Subject: Driverless pallet stackers for our rental fleet

We rent warehouse trucks, and customers now ask for a stacker that runs by itself at night. We need 150 a year of a driverless pallet stacker that carries 1,600 kg, with the load's centre 600 mm from the fork face, and lifts it to 3 m. Hirers treat our trucks roughly, so expect knocks, bad parking and pallets picked up off centre.

It handles 800 x 1,200 pallets from the 800 side. Each has two openings 227.5 mm wide and 100 mm high, with 145 mm between them and nothing across the floor. Pallets stand in rows with 75 mm between neighbours.

The halls are dry, with doors 1.2 m wide and 2.4 m high. Parking bays are 2.8 m long. Our tail lifts take 1,500 kg, and the empty truck has to travel on them.

On long runs with the load low we want at least 1.1 m/s. A full pallet should reach 3 m in under 40 seconds. It should charge itself, and work three hours between charges at 20 pallets an hour.

People walk in the same aisles, so it must satisfy ISO 3691-4. With a full pallet at full height it should stand a 6% side slope on the tilt table. When the automatic system gives up, someone on foot must be able to drive the truck away.

Our depots are small. One fitter with a hoist should change the battery in 15 minutes, and damaged outside parts should come off without stripping the truck.

We are aiming at a price of 32,000 euros each. Please tell us early if something in this list works against that.

**Design reasoning**

Axes: x across, y towards the fork tips from the mast, z up from the floor. Sizes are in mm.

**What the brief asks of the structure**

The payload weighs 15.7 kN. The worst cases are a full pallet at 3 m, an off-centre pallet, and an emergency stop with 2,850 kg moving (1,600 plus an estimated 1,250 for the truck).

**1. Legs under the forks**

- A counterbalanced truck has no legs. At 1,500 kg and 2.8 m long, with 1.22 m forks, its mass centre sits about halfway along the body, 0.79 m behind the fork face. About that face this gives 1,185 kg m against the load's 960, too little for braking with the load raised.
- Legs outside the pallet would give a wide stance, but they don't fit a 75 mm gap.
- So the legs go into the pallet openings and the forks close over them. The load's centre falls 91 behind the bogie pins, inside the wheelbase, and needs no counterweight.

The price is a stance of only 380 between leg centres. The openings fix that, and it is this truck's main weakness.

**2. A fork and a leg in a 100 mm opening**

- The forks are 570 over their outsides and 90 high when lowered. That leaves 15 at each outer side and 10 above.
- Each leg is S355 plate, 127 x 50.8, 28 above the floor. It has 4.5 each side and 3 above it inside the fork.
- With about 1,890 kg on both legs, each carries 9.3 kN. On a 794 lever this gives 135 MPa at the root.
- A tie between the legs and a brace outside each clamp them almost up to the fork heels, which shortens that lever.
- Each fork is a bent 7.94 channel with two bars inside its lower edges. Half the payload at 600 gives 4.7 kN m and about 116 MPa. Without the bars it would be about 320 MPa.
- Both stresses assume a centred pallet. With everything on one side they would double, to 270 in the leg and 232 in the fork, under S355's yield of 335 at the leg's thickness. The load test must include an off-centre pallet.
- Two rollers on a rocking bogie carry each leg. At 4° of rock a roller top reaches 83.6, above the fork's underside at 82, so the forks have windows there.
- The four rollers are rated for 2,800 kg. The payload puts 1,507 kg on them, which leaves more than the truck's whole weight. With everything on one side, two rollers rated for 1,400 would carry about 1,890, so the load's centre must stay within about 110 of the truck's middle.

**3. Three metres of lift through a 2.4 m door**

A single-stage mast would stand over 3.4 m high. Two stages with leaf chains turn 1,500 of cylinder stroke into 3,000 of fork travel. The lowered truck is 2,165 high at the lidar.

- *Cylinders.* One central cylinder would need a 63 bore and a beam to spread its push. Two of 44.45 bore stand behind the outer rails and push on lugs behind the inner ones.
- *Pressure.* Payload and carriage count twice, the inner mast once: 35.4 kN over 3,104 mm² is 11.4 MPa. Lifting stops at 14.5 and the relief valve opens at 16.
- *Rods.* Each carries 24.8 kN at relief. Taken as pinned at the barrel clamp and the lug, 1,668 apart, a 31.75 rod would buckle at 36 kN, a margin of only about 1.5. So the rods are 38.1 and buckle at 36 x (38.1 / 31.75)⁴ = 75 kN, a margin of 3.0.
- *Chains.* Each carries 8.4 kN and breaks at 97.
- *Rollers.* The carriage rollers are 260 apart, so the payload loads each with 15.7 x 805 / (2 x 260) = 24 kN, against a rating of 68.
- *Rails.* They are bought rolled mast profiles with tracks true to 0.3. Fabricated channels would need long tracks machined.
- *Speed.* 9 l/min moves the rods at 48 mm/s and the forks at 97, so 3 m takes 31 s.

**4. One wheel that drives, steers and brakes**

Two driven wheels would double the motors, gearboxes and controllers, which works against the price. One steered wheel under an upright motor also keeps the body short. Two sprung casters steady it.

- *Driving.* 4.5 N m x 30 at 80% efficiency is 108 N m. Rolling at an assumed 2% needs 64. At 3,200 rpm the 230 wheel runs at 1.28 m/s.
- *Steering.* At the wheel's full 14.7 kN rating and a grip of 0.6, turning on the spot needs 0.6 x 14.7 x 75/4 = 165 N m. The drive is rated for 250. Its pinion turns a ring gear 5:1, and a sealed slewing bearing carries the unit.
- *Braking.* 16 N m x 30 is 480 N m, within the gearbox's 600 for emergencies. It stops the laden truck in 0.56 m once applied, if the tyre grips.

**5. Sharing aisles with people**

- A safety scanner sits low at the body end, inside a contact edge round the bumper. The body blocks its view towards the forks, so forks-first travel is held to 0.3 m/s. That can still hurt someone, so safety scanners must also cover the path ahead of forks and load. How they see past a pallet has to be worked out, and they add cost.
- Full speed needs the forks below 300 and the wheel within 10° of straight. Otherwise the limit is 0.2 m/s.
- Two contactors in series cut the drives. A check valve, and two valves that close without current, hold the load.
- A tiller gives control on foot. In manual mode the truck drives only with the arm between 10 and 50° down, and pressing the head's end cap trips a switch.

**6. Battery, cables and hoses**

- The 24 V, 212 Ah battery holds 5.1 kWh and also serves as ballast. Side contacts charge it.
- The hose and harnesses pass through a gap on its right. Two lid screws, two battery bolts and the plug free it.
- Raised by 780, to pass out to the left over the lid's post, it has 275 between its lifting eyes and the control box, and 227 under the box's corner camera, so the hoist needs a low arm.
- Carriage cables run over the chain sheaves to sprung tensioners. The drive motor's leads have a free loop for steering.
- The control box hangs on the mast from 1,720 up, away from knocks. Dry halls allow louvres and a fan.

**7. How 150 a year are made**

The price rules out large moulds and castings of our own.

- Chassis, carriage and box: mostly S235 and S355 plate, laser- or flame-cut, bent, welded and coated. Holes are drilled in jigs. Only the drive plate's seats, the stub bores and the bogie ledges are milled.
- Pins, stubs and most cylinder parts: turned, mostly C45 and S355.
- Ring gear and pinion: hobbed, with hardened teeth.
- Rear cover, deck cover and battery lid: vacuum-formed ABS, so their walls have draft.
- Pod, shroud and tiller shells: printed PETG.
- Bought: motors, gearboxes, bearings, wheels, battery, power pack, controllers and sensors.

**8. Order of assembly**

1. Weld and coat the chassis, masts, carriage, box and bumper, with the mast tracks masked.
2. Fit bogies and casters from below.
3. Bolt the slewing bearing and wheel unit under the drive plate. Add controllers, then motors and power pack from above.
4. Lower in the battery.
5. Bolt on the outer mast, fit the cylinders, screw the backrest to the carriage, lower in the inner mast with its carriage, then bolt in the top rollers and hang the chains.
6. Fit the control box, harnesses and hoses.
7. Fit deck, covers, tiller, guards and bumper. Test stops, valves and speed limits.

For service the pod comes off first. Then two screws free the rear cover, which pulls straight back. Guards and bumper unscrew separately, but the scanner's bracket has to come off before the rear guard. Four screws from the sides free the backrest; if it were welded on, a bent one would have to be cut off the carriage.

**9. Check against the brief**

| Target | Verdict |
|---|---|
| 1,600 kg at 600 mm, to 3 m | Height met, 3,090. The whole load path is to be load-tested |
| Under 40 s | Met, 31 s at full pump flow |
| Pallet openings, 75 mm gaps | Met, 10 above the forks and 15 beside |
| Door 1.2 x 2.4 m | Met, 1,060 x 2,165 |
| Bay 2.8 m | Met, 2,455 with the tiller upright |
| 1,500 kg | Met on the estimate of 1,250; weigh the first truck |
| 1.1 m/s | Met, 1.28 body first |
| Three hours | To be tested. 20 lifts of 31 s at 4.6 kW take 0.8 kWh; with 0.4 assumed for driving and electronics, 5.1 kWh lasts about 4 |
| Charges itself | To be tested with the charging station; the side contacts are fitted |
| Driving on foot | Met by the tiller, as long as the battery, drives and safety controller work. If one fails, the brake stays on; a hand release for it, and a safe way to tow the truck, must be added before release |
| Battery in 15 minutes | To be tested |
| Outside parts | Partly met: covers, guards, bumper and backrest are screwed on, but the chassis sides and skirt are welded. They are the frame itself, of 6.35 plate, and stay welded; a bad dent there is a workshop job. The buyer has still to be asked whether that will do; if not, they need screwed-on outer panels |
| ISO 3691-4 | Missed forks first, where no safety-rated sensor looks ahead; all else to be tested and assessed |
| 6% side slope | Missed: estimated 5.3%, to be measured |
| 32,000 euros | Not costed. Cut plate, formed covers, bought rails and a single drive serve it; the forks-first scanners and stronger, locking casters work against it |

Weak spots:

- The openings limit both the legs' stance and their depth, so the side slope can't be recovered there. Raised loads must be on level floors and, until the side slope is met with an off-centre pallet, centred; such a pallet also leans the mast. The tilt test comes before release. The casters must lock solid while the forks are raised, which widens the half-base under the laden mass centre from about 126 to over 200. On a slope one of them may then carry nearly all of the body end's 2,850 - 1,890 = 960 kg, against a rating of 500, so they must be stronger too. Whether such casters fit, 6% then holds with an off-centre pallet, and the drive wheel keeps its grip, has to be worked out.
- Full braking needs about 7 kN on the drive wheel at a grip of 0.6. The casters take some of that load, so stopping distance must be measured, and the scanner's field set longer than it.

I haven't put the forks-first scanners, the locking casters, the brake's hand release or the means of towing into the model below. All four hold up release, and so does the stopping test that sets the scanner's field.

design.py (build123d, millimetres) builds the pieces and their assembly, and ends with product, the parts list, where each made piece names the folder of its shop programs. Its other words: bodies: what moves as one, the first standing still; joins: how the copies of a body hold; joints: a tree, each at 0 in the pose drawn; stops: copies that meet at the end of a range; loops: pins that close a linkage; couples: gears, screws, belts and cables; rolls: how it runs on the floor; springs: their two ends; cables: drawn only; order: each copy with the way it comes from, and how far; show: about six seconds of the product at work; along: threaded on before the wire is fixed; carries: the load of its use; yearly: how many are made in a year; spec: the ratings, loads, sizes and flows of such a product; drives: what moves each axis; tools: tool points with their payload; unit: two parts of one bought reducer or screw. Part 1 of 5:

FILE: design.py
"""Autonomous pallet stacker, 1,600 kg to 3 m, with its forks raised. The forks point to +y; copy 1 of a pair is on the -x side."""
import math
from functools import cache

from build123d import *


# Plate and sheet as stocked
T2, T3, T5, T6, T8, T10, T13, T16, T19, T32, T51, T76 = 1.9, 3.04, 4.76, 6.35, 7.94, 9.53, 12.7, 15.88, 19.05, 31.75, 50.8, 76.2
CLEAR = {3: 3.4, 4: 4.5, 5: 5.5, 6: 6.6, 8: 9, 10: 11, 12: 13.5, 16: 17.5, 20: 22}  # clearance holes
PITCH = {3: 0.5, 4: 0.7, 5: 0.8, 6: 1, 8: 1.25, 10: 1.5, 12: 1.75, 16: 2, 20: 2.5}
PRESS, BEARING_FIT, SLIP = 0.04, 0.01, 0.03  # a pressed pin and a bearing's seat (k5) are so much over size, a running or sliding pin (f7) so much under
SIDES = (-1, 1)

# Chassis
HALF = 405
INSIDE = HALF - T6
NOSE_Y, FRONT_Y, MID_Y, SEAM_Y, REAR_Y = -62, -196, -470, -790, -930
BACK_Y = MID_Y - T8  # rear face of the battery bulkhead
SILL_Z, SKIRT_Z, SEAM_Z, STEP_Z, RIM_Z = 45, 245, 263, 721, 790
RIM_Y = -726
SKIRT_R = 51
NOTCH_Y, NOTCH_Z = (-237, -204), 87  # the sides' front corners are cut away beside the leg braces
SLOT_Y, SLOT_Z, SLOT_SIZE = -380, 676, (160, 60)
VENT_Y, VENT_Z, VENT_PITCH, VENT_SIZE, VENT_ANGLE = -611, 461, 35, (130, 13), 27
LAMPS, LAMP_BEZEL, LAMP_LENS = [(-548, 626), (-578, 626)], (24, 3), 15
GUARD_Z, GUARD_Y, GUARD_T = (32, 102), (-731, -243), T2
GUARD_SCREWS = [(y, z) for y in (-258, -486, -712) for z in (56, 79)]
GUARD_SLOT, GUARD_SLOT_SIZE = (-854, 92), (26, 7)
CORNER_SCREWS, REAR_SCREWS = [(-757, 74), (-828, 66), (-828, 90)], [(s * 243, 56) for s in SIDES]
SHOES, SHOE_HOLES = [(-375, 260), (-285, 260)], [(0, s * 36) for s in SIDES]  # charging shoes
EAR_Y, EAR_H, EAR_BOLT = (-133, -21), 90, (-77, 766)
DECK_Z, DECK_END, DECK_T, DECK_GAP, DECK_LUG = 785, -815, T10, 1, 20  # the deck is screwed on, so that the drive is hoisted in from above
DECK_SCREWS = [(s * (INSIDE - DECK_LUG), y) for s in SIDES for y in (-520, -690)] + [(s * 60, BACK_Y - DECK_LUG) for s in SIDES]
POSTS = [(s * 115, -525) for s in SIDES]
POD_POSTS = [(s * 90, -780) for s in SIDES]
TRAY_POSTS = [(s * 240, -762) for s in SIDES]
POST_H, TRAY_POST_H = 90, 40

# Legs and bogies
LEG_X, LEG_W, LEG_TOP, LEG_END, LEG_NOSE = 190, 127, 79, 1060, (25, 70)
LEG_Z = LEG_TOP - T51 / 2
LEG_TIE_Y, BRACE_TIP, BRACE_NOSE = 84, (335, 55), 315  # tie and braces, as deep as the legs and bolted to the mast, clamp the legs right up to the forks' heels
LEAD_NOTCH = (25, 12)  # in the tie's front corners, where the fork tips' leads turn round the heels of the lowered forks
BOGIE_Y, BOGIE_Z, BOGIE_BASE, BOGIE_PIN = 866, 52, 102, 20
POCKET = (90, 196)
BOGIE_REACH, BOGIE_NOSE, BOGIE_HEEL, BOGIE_ROCK = 106, 16, 20, 4  # at the end of its rock the plate's nose lies flat under a ledge of the leg
LEDGE_RECESS, LEDGE_R = 236, 10  # milled into the leg's underside up to the pin's axis, which leaves a ledge at each end of the pocket
ROLLER_D, ROLLER_W, AXLE_D, AXLE_END = 80, 70, 20, 16
BOGIE_GAP = ROLLER_W + 1
BUSH_D = 23
PIN_SCREW_X, PIN_SCREW_L, PIN_GROOVE = (POCKET[0] + LEG_W) / 4, 12, (17, 6.5)  # a set screw in a groove keeps the bogie pin

# Casters
CASTER_X, CASTER_Y, CASTER_D, CASTER_W, CASTER_TRAIL, CASTER_TOP = 295, -750, 115, 55, 35, 155
CASTER_PLATE, CASTER_HOLES = (130, 120), [(a * 50, b * 45) for a in SIDES for b in SIDES]
CASTER_SHIMS = 3  # taken out one by one as the drive tyre wears

# Drive unit
DRIVE_Y, WHEEL_D, WHEEL_W = -708, 230, 75
AXLE_Z = WHEEL_D / 2
LAY_X, GEARBOX_TOP, GEARBOX_NECK = 80, 278, 114.96  # the neck centres the ring gear, the slewing ring and the motor adapter
HELICAL, BEVEL = 5, 6
MODULE, RING_TEETH, PINION_TEETH, BACKLASH = 3, 90, 18, 0.2
RING_W, PINION_W, RING_BORE = 20, 24, GEARBOX_NECK + 0.2
STEER_X = -MODULE * (RING_TEETH + PINION_TEETH) / 2
SLEW_Z, SLEW = GEARBOX_TOP + RING_W + 2, (115, 177, 240, 28)  # bore, race, outside, width
RACE_TOP, SLEW_RECESS, SLEW_SEAT = SLEW_Z + SLEW[3], 3, SLEW[2] + 0.1
PLATE_Z, NECK_Z = RACE_TOP - SLEW_RECESS, RACE_TOP + 6
PLATE_TOP, PLATE_REAR = PLATE_Z + T19, -160
TOOLING_HOLES = [(s * x, y) for s in SIDES for x, y in ((250, -10), (130, 190))]
ADAPTER_H, ADAPTER_D, FLANGE_D, SPIGOT_D = 36, 174, 200, 156
MOTOR_Z, MOTOR_D, MOTOR_H, BRAKE_H = RACE_TOP + ADAPTER_H, 160, 226, 50
STEER_SHAFT, STEER_BOSS, STEER_KEY, KEYWAY_TOP = 19, 60, 6, 12.3
STEER_SEAT, STEER_HOLES = STEER_BOSS + 0.05, [(a * 36, b * 36) for a in SIDES for b in SIDES]
STEER_STOP, STOP_NOSE = 95, (24, 135)  # the turn at which the nose meets a lug, and the nose's width and reach
STOP_LUG, STOP_BAR, LUG_HOLES = (116, 158), (25.4, 41.275), [(127, 0), (147, 0)]  # the lugs are bolted on, so that no weld comes within 100 of the slewing ring's seat

# Power pack, battery and controllers
PACK_X, PACK_Y, TANK_D, TANK_H, MANIFOLD_Z = 270, -570, 170, 350, (610, 670)
PACK_HALF, PACK_PORT = 55, (25, 640)
VALVES, VALVE_H = {"blocking valve": (-32, 76), "lowering valve": (32, 76)}, 55  # in series from the cylinders to the tank, and both shut without current
CUT_OFF_BAR, RELIEF_BAR = 145, 160  # the rated load takes 114 bar at rest, and 132 when it is lifted off centre with cold oil
PACK_SCREWS, PACK_MOTOR_HOLES = [(PACK_X + s * 41, 640) for s in SIDES], [(s * 47, -s * 52) for s in SIDES]
TANK_HOLES = [(x, -y) for x, y in PACK_MOTOR_HOLES]
BATTERY_HALF, BATTERY_Y, BATTERY_TOP = 325, (-458, -208), 610
BATTERY_SCREWS = [(s * 100 - 60, 645) for s in SIDES]
FLOOR_TOP = LEG_TOP + T13
PANEL_X, PANEL_Z = (-385, 110), (395, 754)
PANEL_SCREWS = [(x, z) for x in (PANEL_X[0] + 15, PANEL_X[1] - 15) for z in (PANEL_Z[0] + 9, PANEL_Z[1] - 9)]
PANEL_UNITS = {  # x, z, length, width, height
    "traction": (-275, 670, 180, 140, 70), "pump": (-275, 500, 180, 140, 70), "steering": (-90, 690, 140, 100, 45), "steering fuse": (-90, 612, 90, 40, 30),
    "control terminals": (-90, 555, 140, 50, 30), "safety terminals": (-90, 490, 140, 70, 30), "horn": (-90, 425, 100, 50, 35),
    "fuses": (40, 710, 90, 60, 35), "contactor 1": (40, 535, 84, 70, 55), "contactor 2": (40, 620, 84, 70, 55), "key relay": (40, 450, 70, 50, 35),
}
PANEL_STUDS = {**dict.fromkeys(("traction", "pump", "steering"), (-2, -1, 0, 1, 2)), **dict.fromkeys(("fuses", "steering fuse", "contactor 1", "contactor 2"), (-1.5, 1.5))}
PANEL_JACKS = {  # keyed sockets, the lower row first
    "traction": ("lamp 1", "lamp 2", "safety", "horn", "CAN out", "tiller", "CAN in"), "pump": ("CAN in", "safety", "pressure"), "steering": ("CAN in", "encoder", "CAN out", "angle"),
    "control terminals": ("0 V", "height", "24 V", "CAN", "battery", "harness"),
    "safety terminals": ("pump", "start", "edge", "scanner", "key relay", "traction", "rest switch", "hood stop", "key", "contactor 1",
                         "brake", "encoder", "blocking valve", "lowering valve", "contactor 2", "steering encoder", "steering", "speed harness", "harness", "height switch"),
    "fuses": ("control",), "contactor 1": ("coil",), "contactor 2": ("coil",), "key relay": ("key", "supply", "load"), "horn": ("signal",), "steering fuse": (),
}
JACK = (13, 10, 8)
HOSE_WAY, POWER_WAY, TRUNK_WAY, HARNESS_WAY = (372, PACK_PORT[1]), (372, 685), (374, 730), (358, 760)  # in the gap beside the battery, which lifts straight out
SMALL_WAY, MIDDLE_WAY, LARGE_WAY = WAY_SIZES = 12, 24, 36  # holes for grommets
SKIRT_WAY, PLATE_WAY, DECK_WAY, POD_WAY = (90, 125), (90, -538), (110, -560), (0, 812)

# Mast: all four rails are rolled mast profiles, sold with their tracks true to 0.3; the outer ones have two ribs rolled on the back
# Both masts are welded in jigs and straightened to 1 over their length, and their tracks are masked for coating
STROKE = 1500
FOOT_TOP = LEG_TOP + T19
FOOT_FRONT_SCREW = (42, 30)  # from the middle of the leg, clear of the lowered carriage
FOOT_SCREWS = [(s * x, y) for s in SIDES for x, y in ((LEG_X, -135), (LEG_X, -55), (LEG_X - FOOT_FRONT_SCREW[0], FOOT_FRONT_SCREW[1]))]
BRACE_SCREWS = [(s * 299, 69) for s in SIDES]  # ahead of the outer rails
OUTER = (121, 46, 16, 14)  # depth, width less the ribs, flange, web
OUTER_Y, OUTER_TIP, OUTER_TOP, OUTER_RIB = -8, 288, 2035, 9
OUTER_BACK = OUTER_TIP + OUTER[1]
OUTER_WEB, OUTER_EDGE = OUTER_BACK - OUTER[3], OUTER_BACK + OUTER_RIB
OUTER_REAR, OUTER_FRONT = OUTER_Y - OUTER[0] / 2, OUTER_Y + OUTER[0] / 2
TRACK_GAP = OUTER[0] - 2 * OUTER[2]  # between the flanges of either rail
ROOT_R, ROOT_CHAMFER = 3, 4  # between web and flange, and on the stubs that sit in that corner
INNER = (129.6, 72, 12)  # depth, width, web
INNER_X, INNER_Y, INNER_Z = 246, 18, (1600, 3470)
INNER_EDGE, INNER_REAR = INNER_X + INNER[1] / 2, INNER_Y - INNER[0] / 2
WEB_IN, WEB_OUT = INNER_X - INNER[2] / 2, INNER_X + INNER[2] / 2
TRACK = TRACK_BORE, TRACK_D, TRACK_W = 45, 88.4, 30  # combined bearings guide mast and carriage: a main roller on the flange, and in its middle a side roller on the web
SIDE_ROLLER, SIDE_RISE = (10, 24, 14), 3  # axle, outside, width, and how far it stands out of the main roller
SIDE_AXLE = TRACK_W + SIDE_RISE - SIDE_ROLLER[1] / 2
HOLDER_D, HOLDER_DEEP, HOLDER_TAP, HOLDER_SCREWS = 35, 20, 13, [(s * 11, s * 7.5) for s in SIDES]  # the socket in each stub for the side roller's holder
TRACK_LEAN = (TRACK_GAP - TRACK_D) / 2  # each roller lies on the flange that it loads
TRACK_PLAY, SHIM = 0.5, (HOLDER_D + 0.1, TRACK_BORE - 0.1, 1)  # the side play is set by 0.5 to 2.5 of shims under each holder, with the main roller left on its seat
TRACK_ROOM = TRACK_W + SIDE_RISE + TRACK_PLAY  # from a stub's shoulder to the web
STUB_D, STUB_L, STUB_R, STUB_COLLAR = 56, 27, 2, 2  # shoulder, length of the seat, radius between them, and what a flat leaves of the shoulder
STUB_NECK, STUB_BAR, STUB_FOOT = OUTER_WEB - WEB_OUT - TRACK_ROOM, 63.5, 31
CARRIAGE_NECK, STUB_PILOT, STUB_BEVEL, STUB_CHAMFER = 6, 45, 8, STUB_R + 0.3  # the chamfer of each bore clears the stub's radius
TOP_FLAT = OUTER_Y + TRACK_GAP / 2 - INNER_Y + TRACK_LEAN  # from the top stub's axis to the outer rail's front flange
LOW_REACH = INNER_Y + TRACK_GAP / 2 - OUTER_Y + TRACK_LEAN  # from the low stub's axis to the inner rail's front flange, against which the load pushes it
LOW_FLAT = TRACK_GAP - LOW_REACH - 0.5
TOP_ROLLER_Z, LOW_ROLLER_Z, CARRIAGE_ROLLER_Z = 1965, 1645, (3145, 3405)
OVERRUN = 8  # from the raised carriage to its stops, so that the cylinders end the stroke and not the chains
TIE_Y, MID_TIE_TOP = -200, 1765
TIE_WEB_HALF, TIE_WEB_Y = 295, TIE_Y + 18  # makes one girder of both ties, against the pull of the chains
STRAP_HALF, STRAP_Y, STRAP_H, STRAP_Z = 240, -92, 120, (1630, 2215)
LOWER_TIE_Y, LOWER_TIE_Z = -56, 1695  # inside the lower strap, clear of the anchor lugs and the reel; it holds the rails' feet square against the low rollers
HEAD_Z, HEAD_HALF, HEAD_Y = 3420, 275, -110
LUG_PACK = 3  # washers between the mast's lugs and the chassis ears, chosen to fill the gap
LUG_X = HALF - T32 - LUG_PACK
SHEAVE_X, SHEAVE_Y, SHEAVE_Z, SHEAVE_D, CHAIN_R, CHAIN_D = 188, -80, 3353, 112, 50, 14
HANGER_X, SHEAVE_BEARING = 217, (30, 62, 23.8)  # 3206
REAR_RUN, FRONT_RUN = SHEAVE_Y - CHAIN_R, SHEAVE_Y + CHAIN_R
LEAD_X = SHEAVE_X - 22  # groove for the carriage's cables
LEAD_GLAND, LEAD_GLAND_PITCH, LEAD_GLAND_H, LEAD_GLAND_STUD = 12, 1.5, 20, 6.5  # a gland in the mid tie holds each of them against its tensioner
LEAD_LOOP_Y, LEAD_LOOP_Z = -168, 1710  # they go down through the tie and turn up into their glands
TEE_Y, PORT_Z = -125, 122
WIRE_X, REEL_OUTLET = -150, (46, 78)  # draw wire from the mast foot to the carriage
REEL_X = WIRE_X + REEL_OUTLET[0]
REEL_SCREWS = [(REEL_X, FRONT_RUN + s * 42) for s in SIDES]
FLAG_X, FLAG_W = 107, 44  # strip on the lower strap
HEIGHT_SWITCH, HEIGHT_SWITCH_GAP, HEIGHT_SWITCH_L, SWITCH_POST_Y = (FLAG_X, 205), 4, 55, -136  # sees that strip only while the forks are under 300
DISPLAY_Y, DISPLAY_Z, DISPLAY_SIZE = (-245, OUTER_FRONT), (1045, 1290), (200, 220)
STOP_AT = (-178, 1240)  # ahead of the battery's way out
DISPLAY_SCREWS = [(y, z) for y in (-135, -85) for z in (1085, 1250)]

# Lift cylinders
RAM_X, RAM_Y, BARREL_D, BARREL_WALL, ROD_D, ROD_TOP = 280, -105, 57.15, 6.35, 38.1, 3290
BORE, BORE_PLAY = BARREL_D - 2 * BARREL_WALL, 0.4  # cylinder tube, honed as sold; the piston rides on its guide band
SEAL_ROOT, SEAL_SQUEEZE, SEAL_GROOVE = 38, 1, (10, 17.5)  # piston seal
BAND_ROOT, BAND_GROOVE = 41.4, (23, 32.7)  # guide band
BASE_R, WELD_PREP, OIL_RECESS = 28.5, 3, (30, 3)
PORT_FACE, PORT_FACE_D, PORT_SEAL = 25, 26, (14.7, 22, 1.5)
BASE_H, BASE_SPIGOT, PISTON_H, NECK_H, GLAND_HEAD, GLAND_THREAD = 45, 8, 45, 66, (63.5, 20), 48
BARREL_Z = (FOOT_TOP + BASE_H, 1700)
PISTON_Z = BARREL_Z[0] + BASE_SPIGOT + STROKE
ROD_Z = PISTON_Z + PISTON_H
NECK_TOP = BARREL_Z[1] + NECK_H
NECK_D, NECK_SOCKET, NECK_BORE, NECK_MOUTH, NECK_CONE = 62.5, 12, 44.4, GLAND_THREAD - 1.5, (12, 16)  # a cone of 15 degrees leads the seal in
WIPER = (47.6, 6.4)
CLAMP_Z, CLAMP_R, CLAMP_X, CLAMP_SEAT = 1622, 36, 325.5, -20

# Carriage and forks
FORK_TOP, FORK_W, FORK_H, FORK_R, FORK_FACE, FORK_L, FORK_HEEL = 3090, 190, 60, 18, 175, 1220, 90
FORK_LOW, FORK_TIP = FORK_TOP - FORK_H, FORK_FACE + FORK_L
TIP_L, TIP_W, TIP_ROOT = 100, 100, (92, 30)
FORK_WINDOW = (84, 220)  # over the load rollers
FORK_BAR, FORK_BAR_L = (19.05, 31.75), 1000
HOOP_HALF, HOOP_TOP, HOOP_R, HOOP_BAR = 365, 3472, 100, (12.7, 50.8)
APRON_TOP, APRON_NOTCH = 3260, ((108, 3260), (60, 3150))
APRON_Y = FORK_FACE - T16
HOOP_LUG, HOOP_SCREWS = ((FORK_FACE - HOOP_BAR[1], APRON_Y), (3040, 3250)), [(142, z) for z in (3060, 3230)]  # the hoop is screwed to lugs behind the apron, so that a bent one comes off
CHEEK_X = WEB_IN - TRACK_ROOM - CARRIAGE_NECK  # outer face
HEEL_TOP = FORK_TOP + 85  # heel plate and gussets, which lead the forks' walls into the cheeks
CHEEK_BOSS, CHEEK_REAR, CHEEK_FOOT, ANCHOR_Z = -18, -14, FORK_TOP + 10, 3190  # the cheeks land on the mast foot if the chains let the carriage down further
CHEEK_TOOLING = [(130, 3130), (35, 3320)]
TAKE_UP = 45  # for the chains' stretch
EYE_Y, EYE_Z, EYE_SIZE = 104, 3280, (160, 110)  # pallet camera
STAND_WINDOW = (-24, 24), (3125, 3200)  # the pallet switch's lead passes here
EYE_SCREWS = [(s * 25, 140) for s in SIDES]
PALLET_SWITCH_Z = 3125
DISTRIBUTOR_AT, DISTRIBUTOR_HOLES = (115, 143), [(s * 38, 0) for s in SIDES]

# Controller box
BOX_HALF, BOX_Z, BOX_R, BOX_Y = 355, (1720, 2012), 95, (-398, TIE_Y - T5)
BOX_SCREWS = [(s * 120, 2023) for s in SIDES] + [(s * 310, 1749) for s in SIDES]
LID_SCREWS = [(s * 237, 1996) for s in SIDES] + [(s * 272, 1736) for s in SIDES]
LOUVRE_X, LOUVRE_Z, LOUVRE_PITCH, LOUVRES, LOUVRE_SIZE = 143, 1769, 27.4, 8, (214, 7)
FAN_AT, FAN_HOLE, FAN_PITCH = (-332, 1776), 64, 71.5
FILTER_AT, FILTER_SIZE = (-321, 1865), (112, 84)
PLUG_AT, PLUG_SIZE = (-262, 1772), (70, 44)
COMPUTER_AT, DIN_Z, DIN_X, BOARD_AT = (-170, 1880), 1915, (-30, 300), (70, 1780)
COMPUTER_HOLES = [(a * 105, b * 50) for a in SIDES for b in SIDES]
BOARD_SIZE, BOARD_T, STANDOFF_H = (80, 60), 1.6, 10
BOARD_HOLES = [(a * 35, b * 25) for a in SIDES for b in SIDES]
BOARD_TERMINALS = {"supply": (-20, 1), "fan": (-20, -1), "spot input": (0, -1), "spot": (20, -1)}  # x, and upper or lower edge
BOX_WAY, LEAD_WAYS, FLOOR_WAY, CAMERA_WAY = (322, 1800), [(s * LEAD_X, 1800) for s in SIDES], (285, -310), (232, -342)
MAST_POST, MAST_POST_W, PERCH_Z = (190, -325), 38.1, 2085
LIDAR_AT, LIDAR_HOLES = (0, -325), [(s * 28, s * 28) for s in SIDES]
SPOT_AT, RADIO_AT, REAR_CAMERA = (-96, -330), (170, -380), (232, -385)
CORNER_CAMERA, CAMERA_YAW = (332, -368), 40

# Bumper
BUMPER_HALF, BUMPER_Y, BUMPER_R, BUMPER_TOP = 530, (-1060, -435), 60, 156
EDGE_W, EDGE_Z, BUMPER_BAR = 30, (105, 140), (6.35, 44.45)
TAB_SIZE = 60
BUMPER_SCREWS = [(s * (HALF + 35), y) for s in SIDES for y in (-540, -830)] + [(s * 200, REAR_Y - 35) for s in SIDES]
EDGE_SCREWS, EDGE_SCREW_Z = (-470, -700, -950), 122
RAIL_HOLES = [(-580, 144), (-875, 144)]
SCANNER_Y, SCANNER_SCREWS = -995, [(s * x, z) for x, z in ((42, 80), (22, 69)) for s in SIDES]

# Covers
WALL, SEAM = 4, 0.3
COVER_HALF, COVER_DRAFT, COVER_R = INSIDE - 0.4, 2.6, 50
COVER_ROWS = [(215, -929, -928), (245, -927, -925), (335, -915, -906), (470, -899, -879), (600, -884, -850), (700, -867, -820), (790, -848, -788), (820, -841, -777)]  # z, y in the middle, y at the corner
CHEVRON_HALF, CHEVRON_Z, CHEVRON_RISE, CHEVRON_BAND, CHEVRON_STEP = 274, 392, 112, (78, 42), 21
SCOOP_Z, SCOOP_X, SCOOP_DEPTH, SCOOP_R = (325, 730), (288, 345), 46, 16
COVER_SCREW = (170, 763)
POCKET_Y, POCKET_SIZE = DECK_END - T8 - WALL, (36, 40)
COVER_HOLE = (-753, 750)
MAGNETS, MAGNET_D, MAGNET_H = [(s * 30, PLATE_Z + T19 / 2) for s in SIDES], 16, 4.5  # hold the red cover's foot on the drive plate's edge
MAGNET_BLOCK, MAGNET_SLANT = (25, 48.5), 2.3
HOOD_TOP, HOOD_FRONT_Z, HOOD_FLAT_Y = DECK_Z + POST_H + WALL, 848, -440
HOOD_REAR = [(HALF, -738), (352, -794), (150, -836), (0, -850)]
HOOD_CREASE, HOOD_FALL = [(HALF, -590), (200, -800)], 0.28  # behind this line each rear corner falls away
TRAY_X, TRAY_Y = (165, 312), -735
HOOD_STOP = (150, -520)
HOOD_SEAM = (BACK_Y + 3, MID_Y - 3.5)  # between the deck cover and the battery lid
LID_SCREW, LID_LUG_HALF = (360, -365), 18  # the battery lid's screws
LID_HOLES = [(-283, 823), (-304, 823)]
POD_TOP = HOOD_TOP + 6
POD_FRONT, POD_R, POD_NOSE, POD_SHOULDER, POD_CHIN, POD_JAW = -765, 8, (0, -929, 818), (98, -900, 828), (0, -885, 698), (110, -835, 731)
POD_FACETS = [  # three points of each facet of its +x half
    [(0, -800, POD_TOP), (108, -800, POD_TOP), (0, -885, 875)], [POD_NOSE, POD_SHOULDER, (96, -858, 878)], [POD_NOSE, POD_SHOULDER, POD_CHIN],
    [POD_CHIN, POD_JAW, (0, -845, 697)], [POD_SHOULDER, POD_JAW, (123, POD_FRONT, 875)],
]
POD_EYE, POD_EYE_D, POD_EYE_X = (-866, 812), 44, 78

# Tiller
TILLER_Y, TILLER_BEARING, HOUSING_H = -673, (25, 47, 12), 62  # 6005
HOUSING_HOLES = [(a * 29, b * 29) for a in SIDES for b in SIDES]
YOKE_Z, YOKE_D = HOOD_TOP + 3, 205
SPINDLE_FLANGE, YOKE_HOLES = (100, 12), [(a * 41, b * 13) for a in SIDES for b in SIDES]  # beside the arm, so that the tiller comes off in one piece
TILLER_WAY = SPINDLE_FLANGE[0] + 6  # the deck cover lifts off over the flange
SHROUD_SCREWS = [(s * 70, 0) for s in SIDES]
PIVOT_Y, PIVOT_Z, PIVOT_D = -655, 955, 12
ARM_W, ARM_DEEP, ARM_L, ARM_TAIL, ARM_LEAN, ARM_SWING = 70, 27, 235, 26, 20, 70  # from its rest down to level, where the head is just above the pod
ARM_WEB = ARM_DEEP - T5  # inner face of the web, from the pivot
ARM_R = 5
CHEEK_OUT = ARM_W / 2 - T5 - ARM_R
PIVOT_PLAY = 0.5  # between each bush's flange and the bent, coated arm
STRUT_UP, STRUT_R, STRUT_ANGLE, STRUT_PIN = 165, 40, 120, 8
STRUT_OPEN, STRUT_STROKE = 179, 50  # between the eyes, and stroke: the arm meets both its stops before the gas spring meets its own
NECK_L, HEAD_LEAN = 218, 56
GRIP_D, GRIP_WALL, GRIP_R = 25.4, 1.6, 51
GRIP_CORNERS = [(ARM_W / 2, 0), (62, 0), (238, 132), (128, 200)]
HEAD_Y0, HEAD_Y1, HEAD_WIDE, HEAD_NARROW, HEAD_UP, HEAD_DOWN = 32, 272, 68, 46, 34, 46
HEAD_SCREWS = [(s * 26, y) for s in SIDES for y in (70, 168)]
THROTTLE_Y, BUTTERFLY_X, BELLY_TRAVEL = 234, (60, 102), 4
BELLY_GUIDES, BELLY_GUIDE, GUIDE_SEAT = [(s * 20, 17.5) for s in SIDES], (8, 80), 18  # two pins carry the belly cap
HEAD_KEYS = {"Raise key": (146, 26, 16), "Lower key": (122, 34, 16), "Horn key": (74, 34, 34)}  # y, width, height
STOP_X, STOP_PIN, STOP_PIN_H, STOP_PIN_SEAT = 56, (16, 50), 76, 14  # the ends of the tiller's turn
DRIVE_ZONE, CAM_R = (10, 50), 32  # the rest switch sees the cam between these pitches only; above and below them the truck is braked
SWITCH_ANGLE, SWITCH_GAP, BRIDGE_R = 30, 1, 42  # ahead of straight down from the pivot
SENSOR_SCREWS = [(s * 6, 56) for s in SIDES]

X, Y, Z = Vector(1, 0, 0), Vector(0, 1, 0), Vector(0, 0, 1)
CUT = Mode.SUBTRACT


def polar(r, angle):
    return r * math.cos(math.radians(angle)), r * math.sin(math.radians(angle))


def circle_of(d, count, first=0):
    return [polar(d / 2, first + k * 360 / count) for k in range(count)]


INNER_BOLTS, OUTER_BOLTS, MOTOR_BOLTS = circle_of(139, 6, 30), circle_of(217, 8, 22.5), circle_of(182, 4, 45)
WHEEL_BOLTS, BRAKE_BOLTS = circle_of(80, 5, 90), circle_of(112, 3, 90)


def outline(corners, plane=Plane.XY):
    """The face within corners (u, v) or (u, v, radius)."""
    spans = []
    for before, here, after in zip([corners[-1], *corners], corners, [*corners[1:], corners[0]]):
        p, r = Vector(*here[:2]), here[2] if len(here) > 2 else 0
        a, b = (Vector(*before[:2]) - p).normalized(), (Vector(*after[:2]) - p).normalized()
        half = math.radians(a.get_angle(b)) / 2
        spans.append((p + a * (r / math.tan(half)), p + (a + b).normalized() * (r / math.sin(half) - r), p + b * (r / math.tan(half))) if r else (p,))
    edges = []
    for span, after in zip(spans, [*spans[1:], spans[0]]):
        edges += [Edge.make_three_point_arc(*span)] if len(span) > 1 else []
        edges += [Edge.make_line(span[-1], after[0])] if (span[-1] - after[0]).length > 1e-6 else []
    return Face(Wire(edges)).moved(plane.location)


def mirrored(half):
    """The corners of a symmetric outline, from those of its +u half."""
    return [*half, *((-c[0], *c[1:]) for c in reversed(half) if c[0])]


def oblong(u, v, r=0):
    return [(u[0], v[0], r), (u[1], v[0], r), (u[1], v[1], r), (u[0], v[1], r)]


def about(middle, size):
    return middle - size / 2, middle + size / 2


def bent(path, t, r):
    """The corners of a bent strip: one face follows path, the other lies t to its left; r is the inner radius."""
    points = [Vector(*p) for p in path]
    ways = [(b - a).normalized() for a, b in zip(points, points[1:])]
    near, far = [], []
    for p, a, b in zip(points, [ways[0], *ways], [*ways, ways[-1]]):
        turn, q = a.cross(b).Z, p + Z.cross(a + b) * (t / (1 + a.dot(b)))
        near.append((p.X, p.Y, 0 if abs(turn) < 1e-9 else r + t * (turn > 0)))
        far.append((q.X, q.Y, 0 if abs(turn) < 1e-9 else r + t * (turn < 0)))
    return near + far[::-1]


def plate(corners, t, plane=Plane.XY, mode=Mode.ADD, centred=False):
    extrude(outline(corners, plane.offset(-t / 2) if centred else plane), t, dir=plane.z_dir, mode=mode)


def turn(profile, mode=Mode.ADD):
    revolve(outline(profile, Plane.XZ), Axis.Z, mode=mode)


def block(x, y, z, r=0, mode=Mode.ADD):
    plate(oblong(x, y, r), z[1] - z[0], Plane.XY.offset(z[0]), mode)


def rods(places, d, span, plane=Plane.XY, mode=Mode.ADD):
    """Cylinders square to plane at places (u, v), over span along its normal."""
    add([Solid.make_cylinder(d / 2, span[1] - span[0], Plane(plane.from_local_coords((*p, span[0])), plane.x_dir, plane.z_dir)) for p in places], mode=mode)


def holes(places, d, span=(-500, 500), plane=Plane.XY):
    rods(places, d, span, plane, CUT)


def slots(places, size, angle=0, plane=Plane.XY, span=(-500, 500), mode=CUT):
    for place in places:
        plate(oblong(about(0, size[0]), about(0, size[1]), size[1] / 2), span[1] - span[0], Plane(plane.location * Location((*place, span[0]), (0, 0, angle))), mode)


def hexagon(across, span, mode=Mode.ADD):
    plate(circle_of(across / math.cos(math.pi / 6), 6), span[1] - span[0], Plane.XY.offset(span[0]), mode)


def rims(piece, d):
    """The round edges of diameter d."""
    return [e for e in piece.edges().filter_by(GeomType.CIRCLE) if abs(2 * e.radius - d) < 0.01]


def moved(places, u=0, v=0):
    return [(a + u, b + v) for a, b in places]


def at(place, way=Z, across=None):
    """The place of a piece whose own z points along way."""
    return Plane(origin=place, x_dir=across, z_dir=way).location


ORIGIN = [(0, 0)]


# ---- Chassis: a weldment of cut plate ----
@cache
def make_leg():
    half, (nose_x, nose_y) = LEG_W / 2, LEG_NOSE
    with BuildPart() as leg:
        plate(mirrored([(half, MID_Y), (half, LEG_END - nose_y), (half - nose_x, LEG_END, 10)]), T51, centred=True)
        block(about(0, POCKET[0]), about(BOGIE_Y, POCKET[1]), about(0, 2 * T51), mode=CUT)
        block(about(0, POCKET[0]), about(BOGIE_Y, LEDGE_RECESS), (-T51, BOGIE_Z - LEG_Z), LEDGE_R, CUT)
        holes([(BOGIE_Y, BOGIE_Z - LEG_Z)], BOGIE_PIN, plane=Plane.YZ)
        holes(sorted({(x - math.copysign(LEG_X, x), y) for x, y in FOOT_SCREWS}), 16)  # one leg serves either side
        holes([(PIN_SCREW_X, BOGIE_Y)], 6, (0, T51))
    return leg.part


@cache
def make_leg_tie():
    half, (wide, deep) = LEG_X - LEG_W / 2, LEAD_NOTCH
    with BuildPart() as tie:
        plate(mirrored([(half, FRONT_Y), (half, LEG_TIE_Y - deep), (half - wide, LEG_TIE_Y - deep, 6), (half - wide, LEG_TIE_Y, 5)]), T51, centred=True)
    return tie.part


@cache
def make_leg_brace():
    root, (x, y) = LEG_X + LEG_W / 2, BRACE_TIP
    with BuildPart() as brace:
        plate([(root, FRONT_Y), (x - 40, FRONT_Y, 10), (x, RAM_Y - 30, 20), (x, y, 5), (BRACE_NOSE, LEG_TIE_Y, 5), (root, LEG_TIE_Y)], T51, centred=True)
        holes(BRACE_SCREWS[1:], 16)
        slots([(root, RAM_Y)], (2 * (RAM_X - root) + 44, 52))  # for the cylinder's bolt
    return brace.part


def side_plate(left):
    with BuildPart() as side:
        plate([(NOTCH_Y[0], SILL_Z), (NOTCH_Y[1], NOTCH_Z, 20), (NOSE_Y, NOTCH_Z, 20), (NOSE_Y, STEP_Z), (FRONT_Y, STEP_Z), (FRONT_Y, RIM_Z), (RIM_Y, RIM_Z), (SEAM_Y, SEAM_Z), (SEAM_Y, SILL_Z)],
              T6, Plane.YZ, centred=True)
        plate(oblong(about(SLOT_Y, SLOT_SIZE[0]), about(SLOT_Z, SLOT_SIZE[1]), 5), 2 * T6, Plane.YZ, CUT, centred=True)
        slots([(VENT_Y, VENT_Z + k * VENT_PITCH) for k in range(3)], VENT_SIZE, VENT_ANGLE, Plane.YZ)
        holes(GUARD_SCREWS + CORNER_SCREWS[:1], 6, plane=Plane.YZ)
        if left:
            holes(LAMPS, 16.2, plane=Plane.YZ)
        else:
            holes([p for shoe in SHOES for p in moved(SHOE_HOLES, *shoe)], 6, plane=Plane.YZ)
            holes(SHOES, MIDDLE_WAY, plane=Plane.YZ)
    return side.part


@cache
def make_left_side():
    return side_plate(True)


@cache
def make_right_side():
    return side_plate(False)


@cache
def make_skirt():
    with BuildPart() as skirt:
        plate(bent([(-HALF, SEAM_Y), (-HALF, REAR_Y), (HALF, REAR_Y), (HALF, SEAM_Y)], T6, SKIRT_R), SEAM_Z - SILL_Z, Plane.XY.offset(SILL_Z))
        plate([(-840, SEAM_Z), (-866, SKIRT_Z), (REAR_Y - 1, SKIRT_Z), (REAR_Y - 1, SEAM_Z)], 3 * HALF, Plane.YZ, CUT, centred=True)
        holes(CORNER_SCREWS[1:], 6, plane=Plane.YZ)
        holes(SCANNER_SCREWS + REAR_SCREWS, 6, (0, 1000), Plane.XZ)
        holes([SKIRT_WAY], MIDDLE_WAY, (0, 1000), Plane.XZ)  # cable way
    return skirt.part


@cache
def make_front_bulkhead():
    with BuildPart() as wall:
        plate(oblong((-INSIDE, INSIDE), (LEG_TOP, RIM_Z)), T8, Plane.XZ)
        holes([HOSE_WAY, HARNESS_WAY], LARGE_WAY, plane=Plane.XZ)
    return wall.part


@cache
def make_battery_bulkhead():
    with BuildPart() as wall:
        plate(oblong((-INSIDE, INSIDE), (SILL_Z, DECK_Z)), T8, Plane.XZ)
        holes([HOSE_WAY, POWER_WAY, TRUNK_WAY], LARGE_WAY, plane=Plane.XZ)
        holes(PACK_SCREWS, CLEAR[10], plane=Plane.XZ)
        holes(BATTERY_SCREWS, 8, plane=Plane.XZ)
        holes(PANEL_SCREWS, 6, plane=Plane.XZ)
    return wall.part


@cache
def make_battery_floor():
    with BuildPart() as floor:
        block((-INSIDE, INSIDE), (MID_Y, FRONT_Y - T8), (0, T13))
    return floor.part


LUG_SEATS = [Rot(0, 0, s * STEER_STOP) * Pos(0, s * (STOP_NOSE[0] + STOP_BAR[0]) / 2, 0) for s in SIDES]


@cache
def make_drive_plate():
    front, notch = BACK_Y - DRIVE_Y, about(PACK_X, TANK_D + 10)
    with BuildPart() as deck:
        plate([(-INSIDE, front), (-INSIDE, -10), (-340, -10, 20), (-150, PLATE_REAR, 40), (150, PLATE_REAR, 40), (340, -10, 20), (INSIDE, -10), (INSIDE, front),
               (notch[1], front), (notch[1], PACK_Y - DRIVE_Y - 90, 88), (notch[0], PACK_Y - DRIVE_Y - 90, 88), (notch[0], front)], T19)
        holes(ORIGIN, SLEW[1] + 5)
        holes(ORIGIN, SLEW_SEAT, (0, SLEW_RECESS))  # this seat and the steering motor's fix the gears' centres
        holes([(STEER_X, 0)], STEER_SEAT)
        holes(OUTER_BOLTS + TOOLING_HOLES, CLEAR[8])
        holes(moved(STEER_HOLES, STEER_X), 6)
        for seat in LUG_SEATS:
            holes(LUG_HOLES, 10, plane=Plane(seat))
        holes(moved([PLATE_WAY], 0, -DRIVE_Y), MIDDLE_WAY)  # cable way
    return deck.part


@cache
def make_stop_lug():
    with BuildPart() as lug:
        block(STOP_LUG, about(0, STOP_BAR[0]), (0, STOP_BAR[1]))
        holes(LUG_HOLES, CLEAR[10])
    return lug.part


@cache
def make_stop_plate():
    half, reach = STOP_NOSE[0] / 2, STOP_NOSE[1]
    with BuildPart() as stop:
        plate(mirrored([(78, 48, 5), (78, 76, 10), (half, 104, 6), (half, reach, 4)]), T10)
        holes(ORIGIN, MOTOR_D - 4)
        holes(MOTOR_BOLTS[:2], CLEAR[8])
    return stop.part


@cache
def make_caster_shelf():
    with BuildPart() as shelf:
        plate([(205, BACK_Y), (205, REAR_Y + T6), (INSIDE, REAR_Y + T6, SKIRT_R), (INSIDE, BACK_Y)], T16, centred=True)
        holes(moved(CASTER_HOLES, CASTER_X, CASTER_Y), 10)
    return shelf.part


@cache
def make_caster_shim():
    with BuildPart() as shim:
        block(about(0, CASTER_PLATE[0]), about(0, CASTER_PLATE[1]), (0, T3), 10)
        holes(CASTER_HOLES, CLEAR[10])
    return shim.part


@cache
def make_deck_plate():
    notch, side, front = about(PACK_X, TANK_D + 10), INSIDE - DECK_GAP, BACK_Y - DECK_GAP
    with BuildPart() as deck:
        plate([(-side, front), *mirrored([(-side, RIM_Y + 6), (-350, RIM_Y + 6), (-300, -778), (-205, -785), (-205, DECK_END)]), (side, front),
               (notch[1], front), (notch[1], PACK_Y - 90, 40), (notch[0], PACK_Y - 90, 40), (notch[0], front)], DECK_T)
        holes([(0, TILLER_Y)], 38)
        holes(DECK_SCREWS, CLEAR[8])
        holes(POSTS + POD_POSTS + TRAY_POSTS + moved(HOUSING_HOLES, 0, TILLER_Y), 6)
        holes(moved(SENSOR_SCREWS, 0, TILLER_Y), 4)
        holes([DECK_WAY], MIDDLE_WAY)  # cable way
    return deck.part


@cache
def make_deck_lug():
    with BuildPart() as lug:
        plate([(-14, -18, 10), (DECK_LUG, -18), (DECK_LUG, 18), (-14, 18, 10)], T13, Plane.XY.offset(-T13))
        holes(ORIGIN, 8)
    return lug.part


@cache
def make_cover_tab():
    with BuildPart() as tab:
        plate(oblong((-12, 12), (-12, DECK_Z - COVER_SCREW[1]), 2), T8, Plane.XZ)
        holes(ORIGIN, 6, plane=Plane.XZ)
    return tab.part


@cache
def make_tiller_stop():
    edge, top = STOP_PIN[0] / 2, STOP_PIN_H + 10
    with BuildPart() as stop:
        plate([(edge, 0), (edge + 80, 0), (edge + 80, 12), (edge + 20, top, 5), (edge, top)], T8, Plane.YZ, centred=True)
    return stop.part


@cache
def make_lid_lug():
    with BuildPart() as lug:
        plate([(-14, -LID_LUG_HALF, 10), (INSIDE - LID_SCREW[0], -LID_LUG_HALF), (INSIDE - LID_SCREW[0], LID_LUG_HALF), (-14, LID_LUG_HALF, 10)], T8, Plane.XY.offset(-T8))
        holes(ORIGIN, 6)
    return lug.part


@cache
def make_ear():
    with BuildPart() as ear:
        plate(oblong(EAR_Y, (STEP_Z, STEP_Z + EAR_H)), T32, Plane.YZ, centred=True)
        holes([EAR_BOLT], CLEAR[20], plane=Plane.YZ)
    return ear.part


@cache
def make_ear_shelf():
    with BuildPart() as shelf:
        plate([(INSIDE, FRONT_Y), (INSIDE, NOSE_Y), (LUG_X - 12, NOSE_Y), (LUG_X - 50, FRONT_Y)], T13, centred=True)
    return shelf.part


@cache
def make_bumper_tab():
    with BuildPart() as tab:
        plate([(-35, -TAB_SIZE / 2), (TAB_SIZE - 35, -TAB_SIZE / 2, 10), (TAB_SIZE - 35, TAB_SIZE / 2, 10), (-35, TAB_SIZE / 2)], T13)
        holes(ORIGIN, 8)
    return tab.part


@cache
def make_side_guard():
    with BuildPart() as guard:
        plate(oblong(GUARD_Y, GUARD_Z, 3), GUARD_T, Plane.YZ, centred=True)
        holes(GUARD_SCREWS, CLEAR[6], plane=Plane.YZ)
    return guard.part


@cache
def make_rear_guard():
    x, y, front = HALF + GUARD_T, REAR_Y - GUARD_T, GUARD_Y[0] - 2
    with BuildPart() as guard:
        plate(bent([(-x, front), (-x, y), (x, y), (x, front)], GUARD_T, SKIRT_R + T6 - 1), GUARD_Z[1] - GUARD_Z[0], Plane.XY.offset(GUARD_Z[0]))
        holes(CORNER_SCREWS, CLEAR[6], plane=Plane.YZ)
        slots([GUARD_SLOT], GUARD_SLOT_SIZE, 0, Plane.YZ)
        holes(SCANNER_SCREWS + REAR_SCREWS, CLEAR[6], (0, 1000), Plane.XZ)
    return guard.part


# ---- Bogies ----
@cache
def make_bogie_plate():
    axle_z, tip, root = ROLLER_D / 2 - BOGIE_Z, polar(BOGIE_REACH, -BOGIE_ROCK), polar(BOGIE_REACH - BOGIE_NOSE, -BOGIE_ROCK)
    with BuildPart() as link:
        plate(mirrored([(BOGIE_BASE / 2 + 10, axle_z - 20, 10), (tip[0], -BOGIE_HEEL), tip, (*root, 10), (BOGIE_BASE / 2 - 20, 22, 20)]), T8, Plane.YZ, centred=True)
        holes(ORIGIN, BUSH_D, plane=Plane.YZ)
        holes([(s * BOGIE_BASE / 2, axle_z) for s in SIDES], AXLE_END, plane=Plane.YZ)
    return link.part


@cache
def make_roller_axle():
    r, e, a, b = AXLE_D / 2 - 0.025, (AXLE_END + PRESS) / 2, BOGIE_GAP / 2, BOGIE_GAP / 2 + T8 - 0.2
    with BuildPart() as axle:
        turn([(0, -b), (e - 0.6, -b), (e, 0.6 - b), (e, -a), (r, -a), (r, a), (e, a), (e, b - 0.6), (e - 0.6, b), (0, b)])
    return axle.part


@cache
def make_bogie_pin():
    r, h, root, (a, b) = (BOGIE_PIN - SLIP) / 2, LEG_W / 2 - 0.5, PIN_GROOVE[0] / 2, about(PIN_SCREW_X, PIN_GROOVE[1])
    with BuildPart() as pin:
        turn([(0, -h), (r - 1, -h), (r, 1 - h), (r, a), (root, a), (root, b), (r, b), (r, h - 1), (r - 1, h), (0, h)])
    return pin.part


# ---- Bumper ----
def bumper_path(inset):
    x, y = BUMPER_HALF - inset, BUMPER_Y[0] + inset
    return [(-x, BUMPER_Y[1]), (-x, y), (x, y), (x, BUMPER_Y[1])]


@cache
def make_bumper_plate():
    x, y, front = BUMPER_HALF - EDGE_W + 6, BUMPER_Y[0] + EDGE_W - 6, BUMPER_Y[1] + 10
    with BuildPart() as top:
        plate(mirrored([(x, y, BUMPER_R - EDGE_W + 6), (x, front, 10), (HALF + 1.5, front), (HALF + 1.5, REAR_Y - 1.5, SKIRT_R + T6)]), T5)
        holes(BUMPER_SCREWS, CLEAR[8])
    return top.part


@cache
def make_bumper_rail():
    with BuildPart() as rail:
        plate(bent(bumper_path(EDGE_W), BUMPER_BAR[0], BUMPER_R - EDGE_W - BUMPER_BAR[0]), BUMPER_BAR[1], Plane.XY.offset(-BUMPER_BAR[1]))
        holes([(y, EDGE_SCREW_Z - BUMPER_TOP + T5) for y in EDGE_SCREWS], CLEAR[5], (-600, 600), Plane.YZ)
        holes(moved(RAIL_HOLES, 0, T5 - BUMPER_TOP), CLEAR[6], (-600, 600), Plane.YZ)
        holes([(SKIRT_WAY[0], EDGE_SCREW_Z - BUMPER_TOP + T5)], 8, (0, 1100), Plane.XZ)  # cable way
    return rail.part


@cache
def make_scanner_bracket():
    with BuildPart() as bracket:
        plate(bent([(SCANNER_Y - 35, GUARD_Z[0]), (REAR_Y - GUARD_T, GUARD_Z[0]), (REAR_Y - GUARD_T, GUARD_Z[1] - 4)], T3, 4), 110, Plane.YZ, centred=True)
        holes(SCANNER_SCREWS, CLEAR[6], (0, 1000), Plane.XZ)
        holes([(s * 20, SCANNER_Y) for s in SIDES], CLEAR[4])
    return bracket.part

# ---- Mast ----
def outer_rail(side):
    """Back on x = 0, flanges toward -x. Both rails have their holes toward the same end of the truck, so they are a left and a right one."""
    (depth, width, _, web), length = OUTER, OUTER_TOP - FOOT_TOP
    with BuildPart() as rail:
        block((-width, OUTER_RIB), about(0, depth), (0, length), 3)
        plate(mirrored([(TRACK_GAP / 2, web, ROOT_R), (TRACK_GAP / 2, width)]), length, Plane(Rot(0, 0, 90)), CUT)
        plate(mirrored([(TRACK_GAP / 2, 0, 1), (TRACK_GAP / 2, OUTER_RIB)]), length, Plane(Rot(0, 0, -90)), CUT)
        holes([(side * (INNER_Y - TRACK_LEAN - OUTER_Y), TOP_ROLLER_Z - FOOT_TOP)], CLEAR[16], (-web, 1), Plane.YZ)
        holes([(-side * 16, LOW_ROLLER_Z - FOOT_TOP)], 8, (-web, 1), Plane.YZ)  # for a gauge on the low roller, beside the side roller's track
        holes(moved(CLAMP_SCREWS, RAM_X - OUTER_BACK, CLAMP_Z - FOOT_TOP), 6, sorted((side * depth / 2, side * (depth / 2 - 22))), Plane.XZ)
    return rail.part


@cache
def make_left_outer_rail():
    return outer_rail(-1)


@cache
def make_right_outer_rail():
    return outer_rail(1)


@cache
def make_inner_rail():
    (depth, width, web), length = INNER, INNER_Z[1] - INNER_Z[0]
    with BuildPart() as rail:
        block(about(0, width), about(0, depth), (0, length))
        for s in SIDES:
            block(sorted((s * web / 2, s * width)), about(0, TRACK_GAP), (0, length), ROOT_R, CUT)
    return rail.part


@cache
def make_mast_foot():
    x, y = OUTER_EDGE + 12, OUTER_FRONT + 12
    with BuildPart() as foot:
        plate(mirrored([(x, -160, 10), (x, y, 10), (BRACE_NOSE + 5, LEG_TIE_Y + 2, 10), (INNER_EDGE, LEG_TIE_Y + 2, 10), (WEB_OUT, y, 10)]), T19)
        holes(FOOT_SCREWS + BRACE_SCREWS, CLEAR[16])
        holes([(s * RAM_X, RAM_Y) for s in SIDES], 20.6)
        holes([(0, TEE_Y + s * 21) for s in SIDES], 6)
        holes(REEL_SCREWS, 5)
    return foot.part


@cache
def make_top_tie():
    x = OUTER_EDGE + 22
    with BuildPart() as tie:
        plate(mirrored([(x, TIE_Y, 55), (x, OUTER_FRONT, 5), (OUTER_EDGE, OUTER_FRONT), (OUTER_EDGE, OUTER_REAR), (318, OUTER_REAR), (318, -152, 25)]), T32)
        holes([(x, z - OUTER_TOP + T32) for x, z in BOX_SCREWS[:2]], 8, (-TIE_Y - 22, -TIE_Y), Plane.XZ)
    return tie.part


@cache
def make_mid_tie():
    x, lap = OUTER_EDGE + 12, OUTER_REAR + OUTER[2]  # its arms wrap round the rear ribs
    with BuildPart() as tie:
        plate(mirrored([(x, TIE_Y, 15), (x, lap, 5), (OUTER_EDGE, lap), (OUTER_EDGE, OUTER_REAR), (314, OUTER_REAR), (314, -139, 30), (243, -139, 10), (243, -100, 5)]), T32)
        holes([(s * SHEAVE_X, REAR_RUN) for s in SIDES], CLEAR[12])
        holes([(s * LEAD_X, REAR_RUN) for s in SIDES], LEAD_GLAND)
        holes([(s * LEAD_X, LEAD_LOOP_Y) for s in SIDES], SMALL_WAY)
        holes([(x, z - MID_TIE_TOP + T32) for x, z in BOX_SCREWS[2:]], 8, (-TIE_Y - 22, -TIE_Y), Plane.XZ)
    return tie.part


@cache
def make_tie_web():
    with BuildPart() as web:
        plate(oblong(about(0, 2 * TIE_WEB_HALF), (MID_TIE_TOP, OUTER_TOP - T32)), T8, Plane.XZ)
        holes(LEAD_WAYS, MIDDLE_WAY, plane=Plane.XZ)
    return web.part


@cache
def make_mast_lug():
    web = OUTER_REAR + OUTER[2] + 1
    with BuildPart() as lug:
        plate([(LUG_X, -108), (LUG_X, EAR_Y[1]), (OUTER_BACK, EAR_Y[1]), (OUTER_BACK, web), (OUTER_EDGE, web), (OUTER_EDGE, -108)], T76, centred=True)
        holes([(EAR_BOLT[0], 0)], 20, plane=Plane.YZ)
    return lug.part


@cache
def make_display_plate():
    with BuildPart() as back:
        plate([(DISPLAY_Y[1], DISPLAY_Z[0]), (DISPLAY_Y[1], DISPLAY_Z[1]), (DISPLAY_Y[0], DISPLAY_Z[1], 30), (DISPLAY_Y[0], DISPLAY_Z[0] + 110, 30), (DISPLAY_Y[0] + 55, DISPLAY_Z[0], 30)], T5, Plane.YZ)
        holes(DISPLAY_SCREWS, CLEAR[4], plane=Plane.YZ)
        holes([STOP_AT], 22.3, plane=Plane.YZ)
    return back.part


@cache
def make_strap():
    with BuildPart() as strap:
        plate(bent([(-STRAP_HALF, INNER_REAR), (-STRAP_HALF, STRAP_Y), (STRAP_HALF, STRAP_Y), (STRAP_HALF, INNER_REAR)], T6, 8), STRAP_H)
    return strap.part


@cache
def make_lower_tie():
    x, toe = STRAP_HALF - T6, INNER_X - INNER[1] / 2
    with BuildPart() as tie:
        plate(mirrored([(x, STRAP_Y + T6, 10), (x, INNER_REAR), (toe, INNER_REAR), (toe - (INNER_REAR - LOWER_TIE_Y), LOWER_TIE_Y, 10)]), T32, centred=True)
    return tie.part


@cache
def make_switch_flag():
    with BuildPart() as flag:
        plate(oblong(about(0, FLAG_W), (INNER_Z[0] + 2, STRAP_Z[0] + STRAP_H - 10), 2), T3, Plane.XZ)
    return flag.part


@cache
def make_head_tie():
    with BuildPart() as tie:
        plate(mirrored([(HEAD_HALF, HEAD_Y, 25), (HEAD_HALF, INNER_REAR)]), T32)
    return tie.part


@cache
def make_hanger():
    with BuildPart() as hanger:
        plate([(INNER_REAR, ROD_TOP), (INNER_REAR, HEAD_Z), (HEAD_Y, HEAD_Z), (-122, SHEAVE_Z), (-122, ROD_TOP)], T19, Plane.YZ, centred=True)
        holes([(SHEAVE_Y, SHEAVE_Z)], 30.5, plane=Plane.YZ)
    return hanger.part


@cache
def make_rod_lug():
    x = HANGER_X + T19
    with BuildPart() as lug:
        plate([(x, INNER_REAR), (x, -128), (RAM_X + 24, -128, 20), (RAM_X + 24, -80, 8), (INNER_EDGE, -72), (INNER_EDGE, INNER_REAR)], T19, centred=True)
        holes([(RAM_X, RAM_Y)], CLEAR[12])
    return lug.part


@cache
def make_carriage_stop():
    with BuildPart() as stop:
        block(about(0, 24), about(0, 50), (0, T13))
    return stop.part


@cache
def make_switch_post():
    z = HEIGHT_SWITCH[1]
    with BuildPart() as post:
        plate(mirrored([(25, FOOT_TOP), (18, z + 20, 8)]), T8, Plane.XZ)
        holes([(0, z)], 18.4, plane=Plane.XZ)
    return post.part


def stub(neck, root=((0, 0),)):
    """A shoulder and the main roller's seat, with a socket for the side roller's holder; root is the outline behind the neck."""
    r, seat, socket, end = STUB_D / 2, (TRACK_BORE + BEARING_FIT) / 2, HOLDER_D / 2, neck + STUB_L
    floor = end - HOLDER_DEEP
    turn([*root, (r, 0), (r, neck), (seat, neck, STUB_R), (seat, end - 1), (seat - 0.5, end), (socket + 0.5, end), (socket, end - 0.5), (socket, floor), (0, floor)])
    holes(HOLDER_SCREWS, 4, (floor - HOLDER_TAP, floor))


@cache
def make_mast_stub():
    """Its foot fills the inner rail's channel and bears on the front flange; 10 mm fillets above and below join it to the web and to both flanges."""
    with BuildPart() as pin:
        block((-LOW_REACH, LOW_FLAT), about(0, STUB_BAR), (0, STUB_FOOT))
        stub(STUB_NECK)
        block((LOW_FLAT, STUB_D), about(0, STUB_BAR), (0, STUB_NECK - STUB_COLLAR), mode=CUT)
        chamfer(pin.faces().sort_by(Axis.Z)[0].edges().filter_by(Axis.Y), ROOT_CHAMFER)
    return pin.part


@cache
def make_top_stub():
    with BuildPart() as pin:
        stub(STUB_NECK)
        block((TOP_FLAT, STUB_D), about(0, STUB_D), (0, STUB_NECK - STUB_COLLAR), mode=CUT)
        chamfer(pin.faces().sort_by(Axis.Z)[0].edges().filter_by(Axis.Y), ROOT_CHAMFER)
        holes(ORIGIN, 16)
    return pin.part


@cache
def make_carriage_stub():
    """Pressed right through the cheek, and welded in the bevel on the far side, away from the roller's seat."""
    r = (STUB_PILOT + PRESS) / 2
    with BuildPart() as pin:
        stub(CARRIAGE_NECK, [(0, -T32), (r - STUB_BEVEL, -T32), (r, STUB_BEVEL - T32), (r, 0, STUB_R)])
    return pin.part


SHEAVE_SEAT = HANGER_X - SHEAVE_X - SHEAVE_BEARING[2] / 2  # from the hanger to the bearing


@cache
def make_sheave_pin():
    seat, a = SHEAVE_BEARING[0] / 2, SHEAVE_SEAT
    b = a + SHEAVE_BEARING[2]
    with BuildPart() as pin:
        turn([(0, -T19), (14, -T19), (15, 1 - T19), (15, 0), (19, 0), (19, a), (seat, a), (seat, b), (14.3, b), (14.3, b + 1.6), (seat, b + 1.6), (seat, b + 5), (seat - 1, b + 6), (0, b + 6)])  # groove for DIN 471 30
    return pin.part


@cache
def make_sheave():
    rim, tread, seat, lead = SHEAVE_D / 2, CHAIN_R - CHAIN_D / 2, SHEAVE_BEARING[1] / 2 - PRESS / 4, SHEAVE_X - LEAD_X
    clip = SHEAVE_BEARING[2] / 2  # groove for DIN 472 62
    with BuildPart() as sheave:
        turn([(27, -16), (rim, -16), (rim, -12), (tread, -12), (tread, 12), (rim, 12), (rim, lead - 4), (CHAIN_R - 3, lead - 4), (CHAIN_R - 3, lead + 4), (rim, lead + 4), (rim, lead + 7),
              (rim - 14, lead + 7), (rim - 14, lead + 3), (seat + 1, lead + 3), (seat, lead + 2), (seat, clip + 2.15), (32.5, clip + 2.15), (32.5, clip), (seat, clip), (seat, -SHEAVE_BEARING[2] / 2), (27, -SHEAVE_BEARING[2] / 2)])
    return sheave.part


# ---- Lift cylinders, single acting ----
@cache
def make_barrel():
    with BuildPart() as barrel:
        rods(ORIGIN, BARREL_D, (0, BARREL_Z[1] - BARREL_Z[0]))
        holes(ORIGIN, BORE, (0, BARREL_Z[1]))
    return barrel.part


@cache
def make_cylinder_base():
    r, spigot, top, port = BASE_R, (BORE - BORE_PLAY) / 2, BASE_H + BASE_SPIGOT, PORT_Z - FOOT_TOP
    with BuildPart() as base:
        turn([(0, -18), (9, -18), (10, -17), (10, 0), (r, 0), (r, BASE_H - WELD_PREP), (r - WELD_PREP, BASE_H), (spigot, BASE_H), (spigot, top - 1), (spigot - 1, top), (0, top)])
        holes(ORIGIN, OIL_RECESS[0], (top - OIL_RECESS[1], top))  # lets the oil under the seated piston
        holes(ORIGIN, 7, (port - 6, top))
        holes(ORIGIN, 8, (-18, 2))
        holes([(0, port)], 14, (8, r), Plane.YZ)  # M14 x 1.5 port
        holes([(0, port)], PORT_FACE_D, (PORT_FACE, r + 1), Plane.YZ)  # spot face for its seal
        holes([(0, port)], 6, (0, 8), Plane.YZ)
    return base.part


@cache
def make_cylinder_neck():
    """Its socket centres it on the barrel, and it is welded at the socket's rim, clear of the bore."""
    r, socket, bore, mouth, thread = NECK_D / 2, (BARREL_D + 0.1) / 2, NECK_BORE / 2, NECK_MOUTH / 2, GLAND_THREAD / 2
    with BuildPart() as neck:
        turn([(socket + 0.5, -NECK_SOCKET), (r, -NECK_SOCKET), (r, NECK_H), (thread, NECK_H), (thread, NECK_H - 30), (mouth, NECK_H - 30), (mouth, NECK_CONE[1]), (bore, NECK_CONE[0]), (bore, 0),
              (socket, 0), (socket, 0.5 - NECK_SOCKET)])
        holes([(0, NECK_CONE[1] + 8)], 3, (-NECK_D, 0), Plane.XZ)  # vents the room above the piston, where the seal doesn't touch
    return neck.part
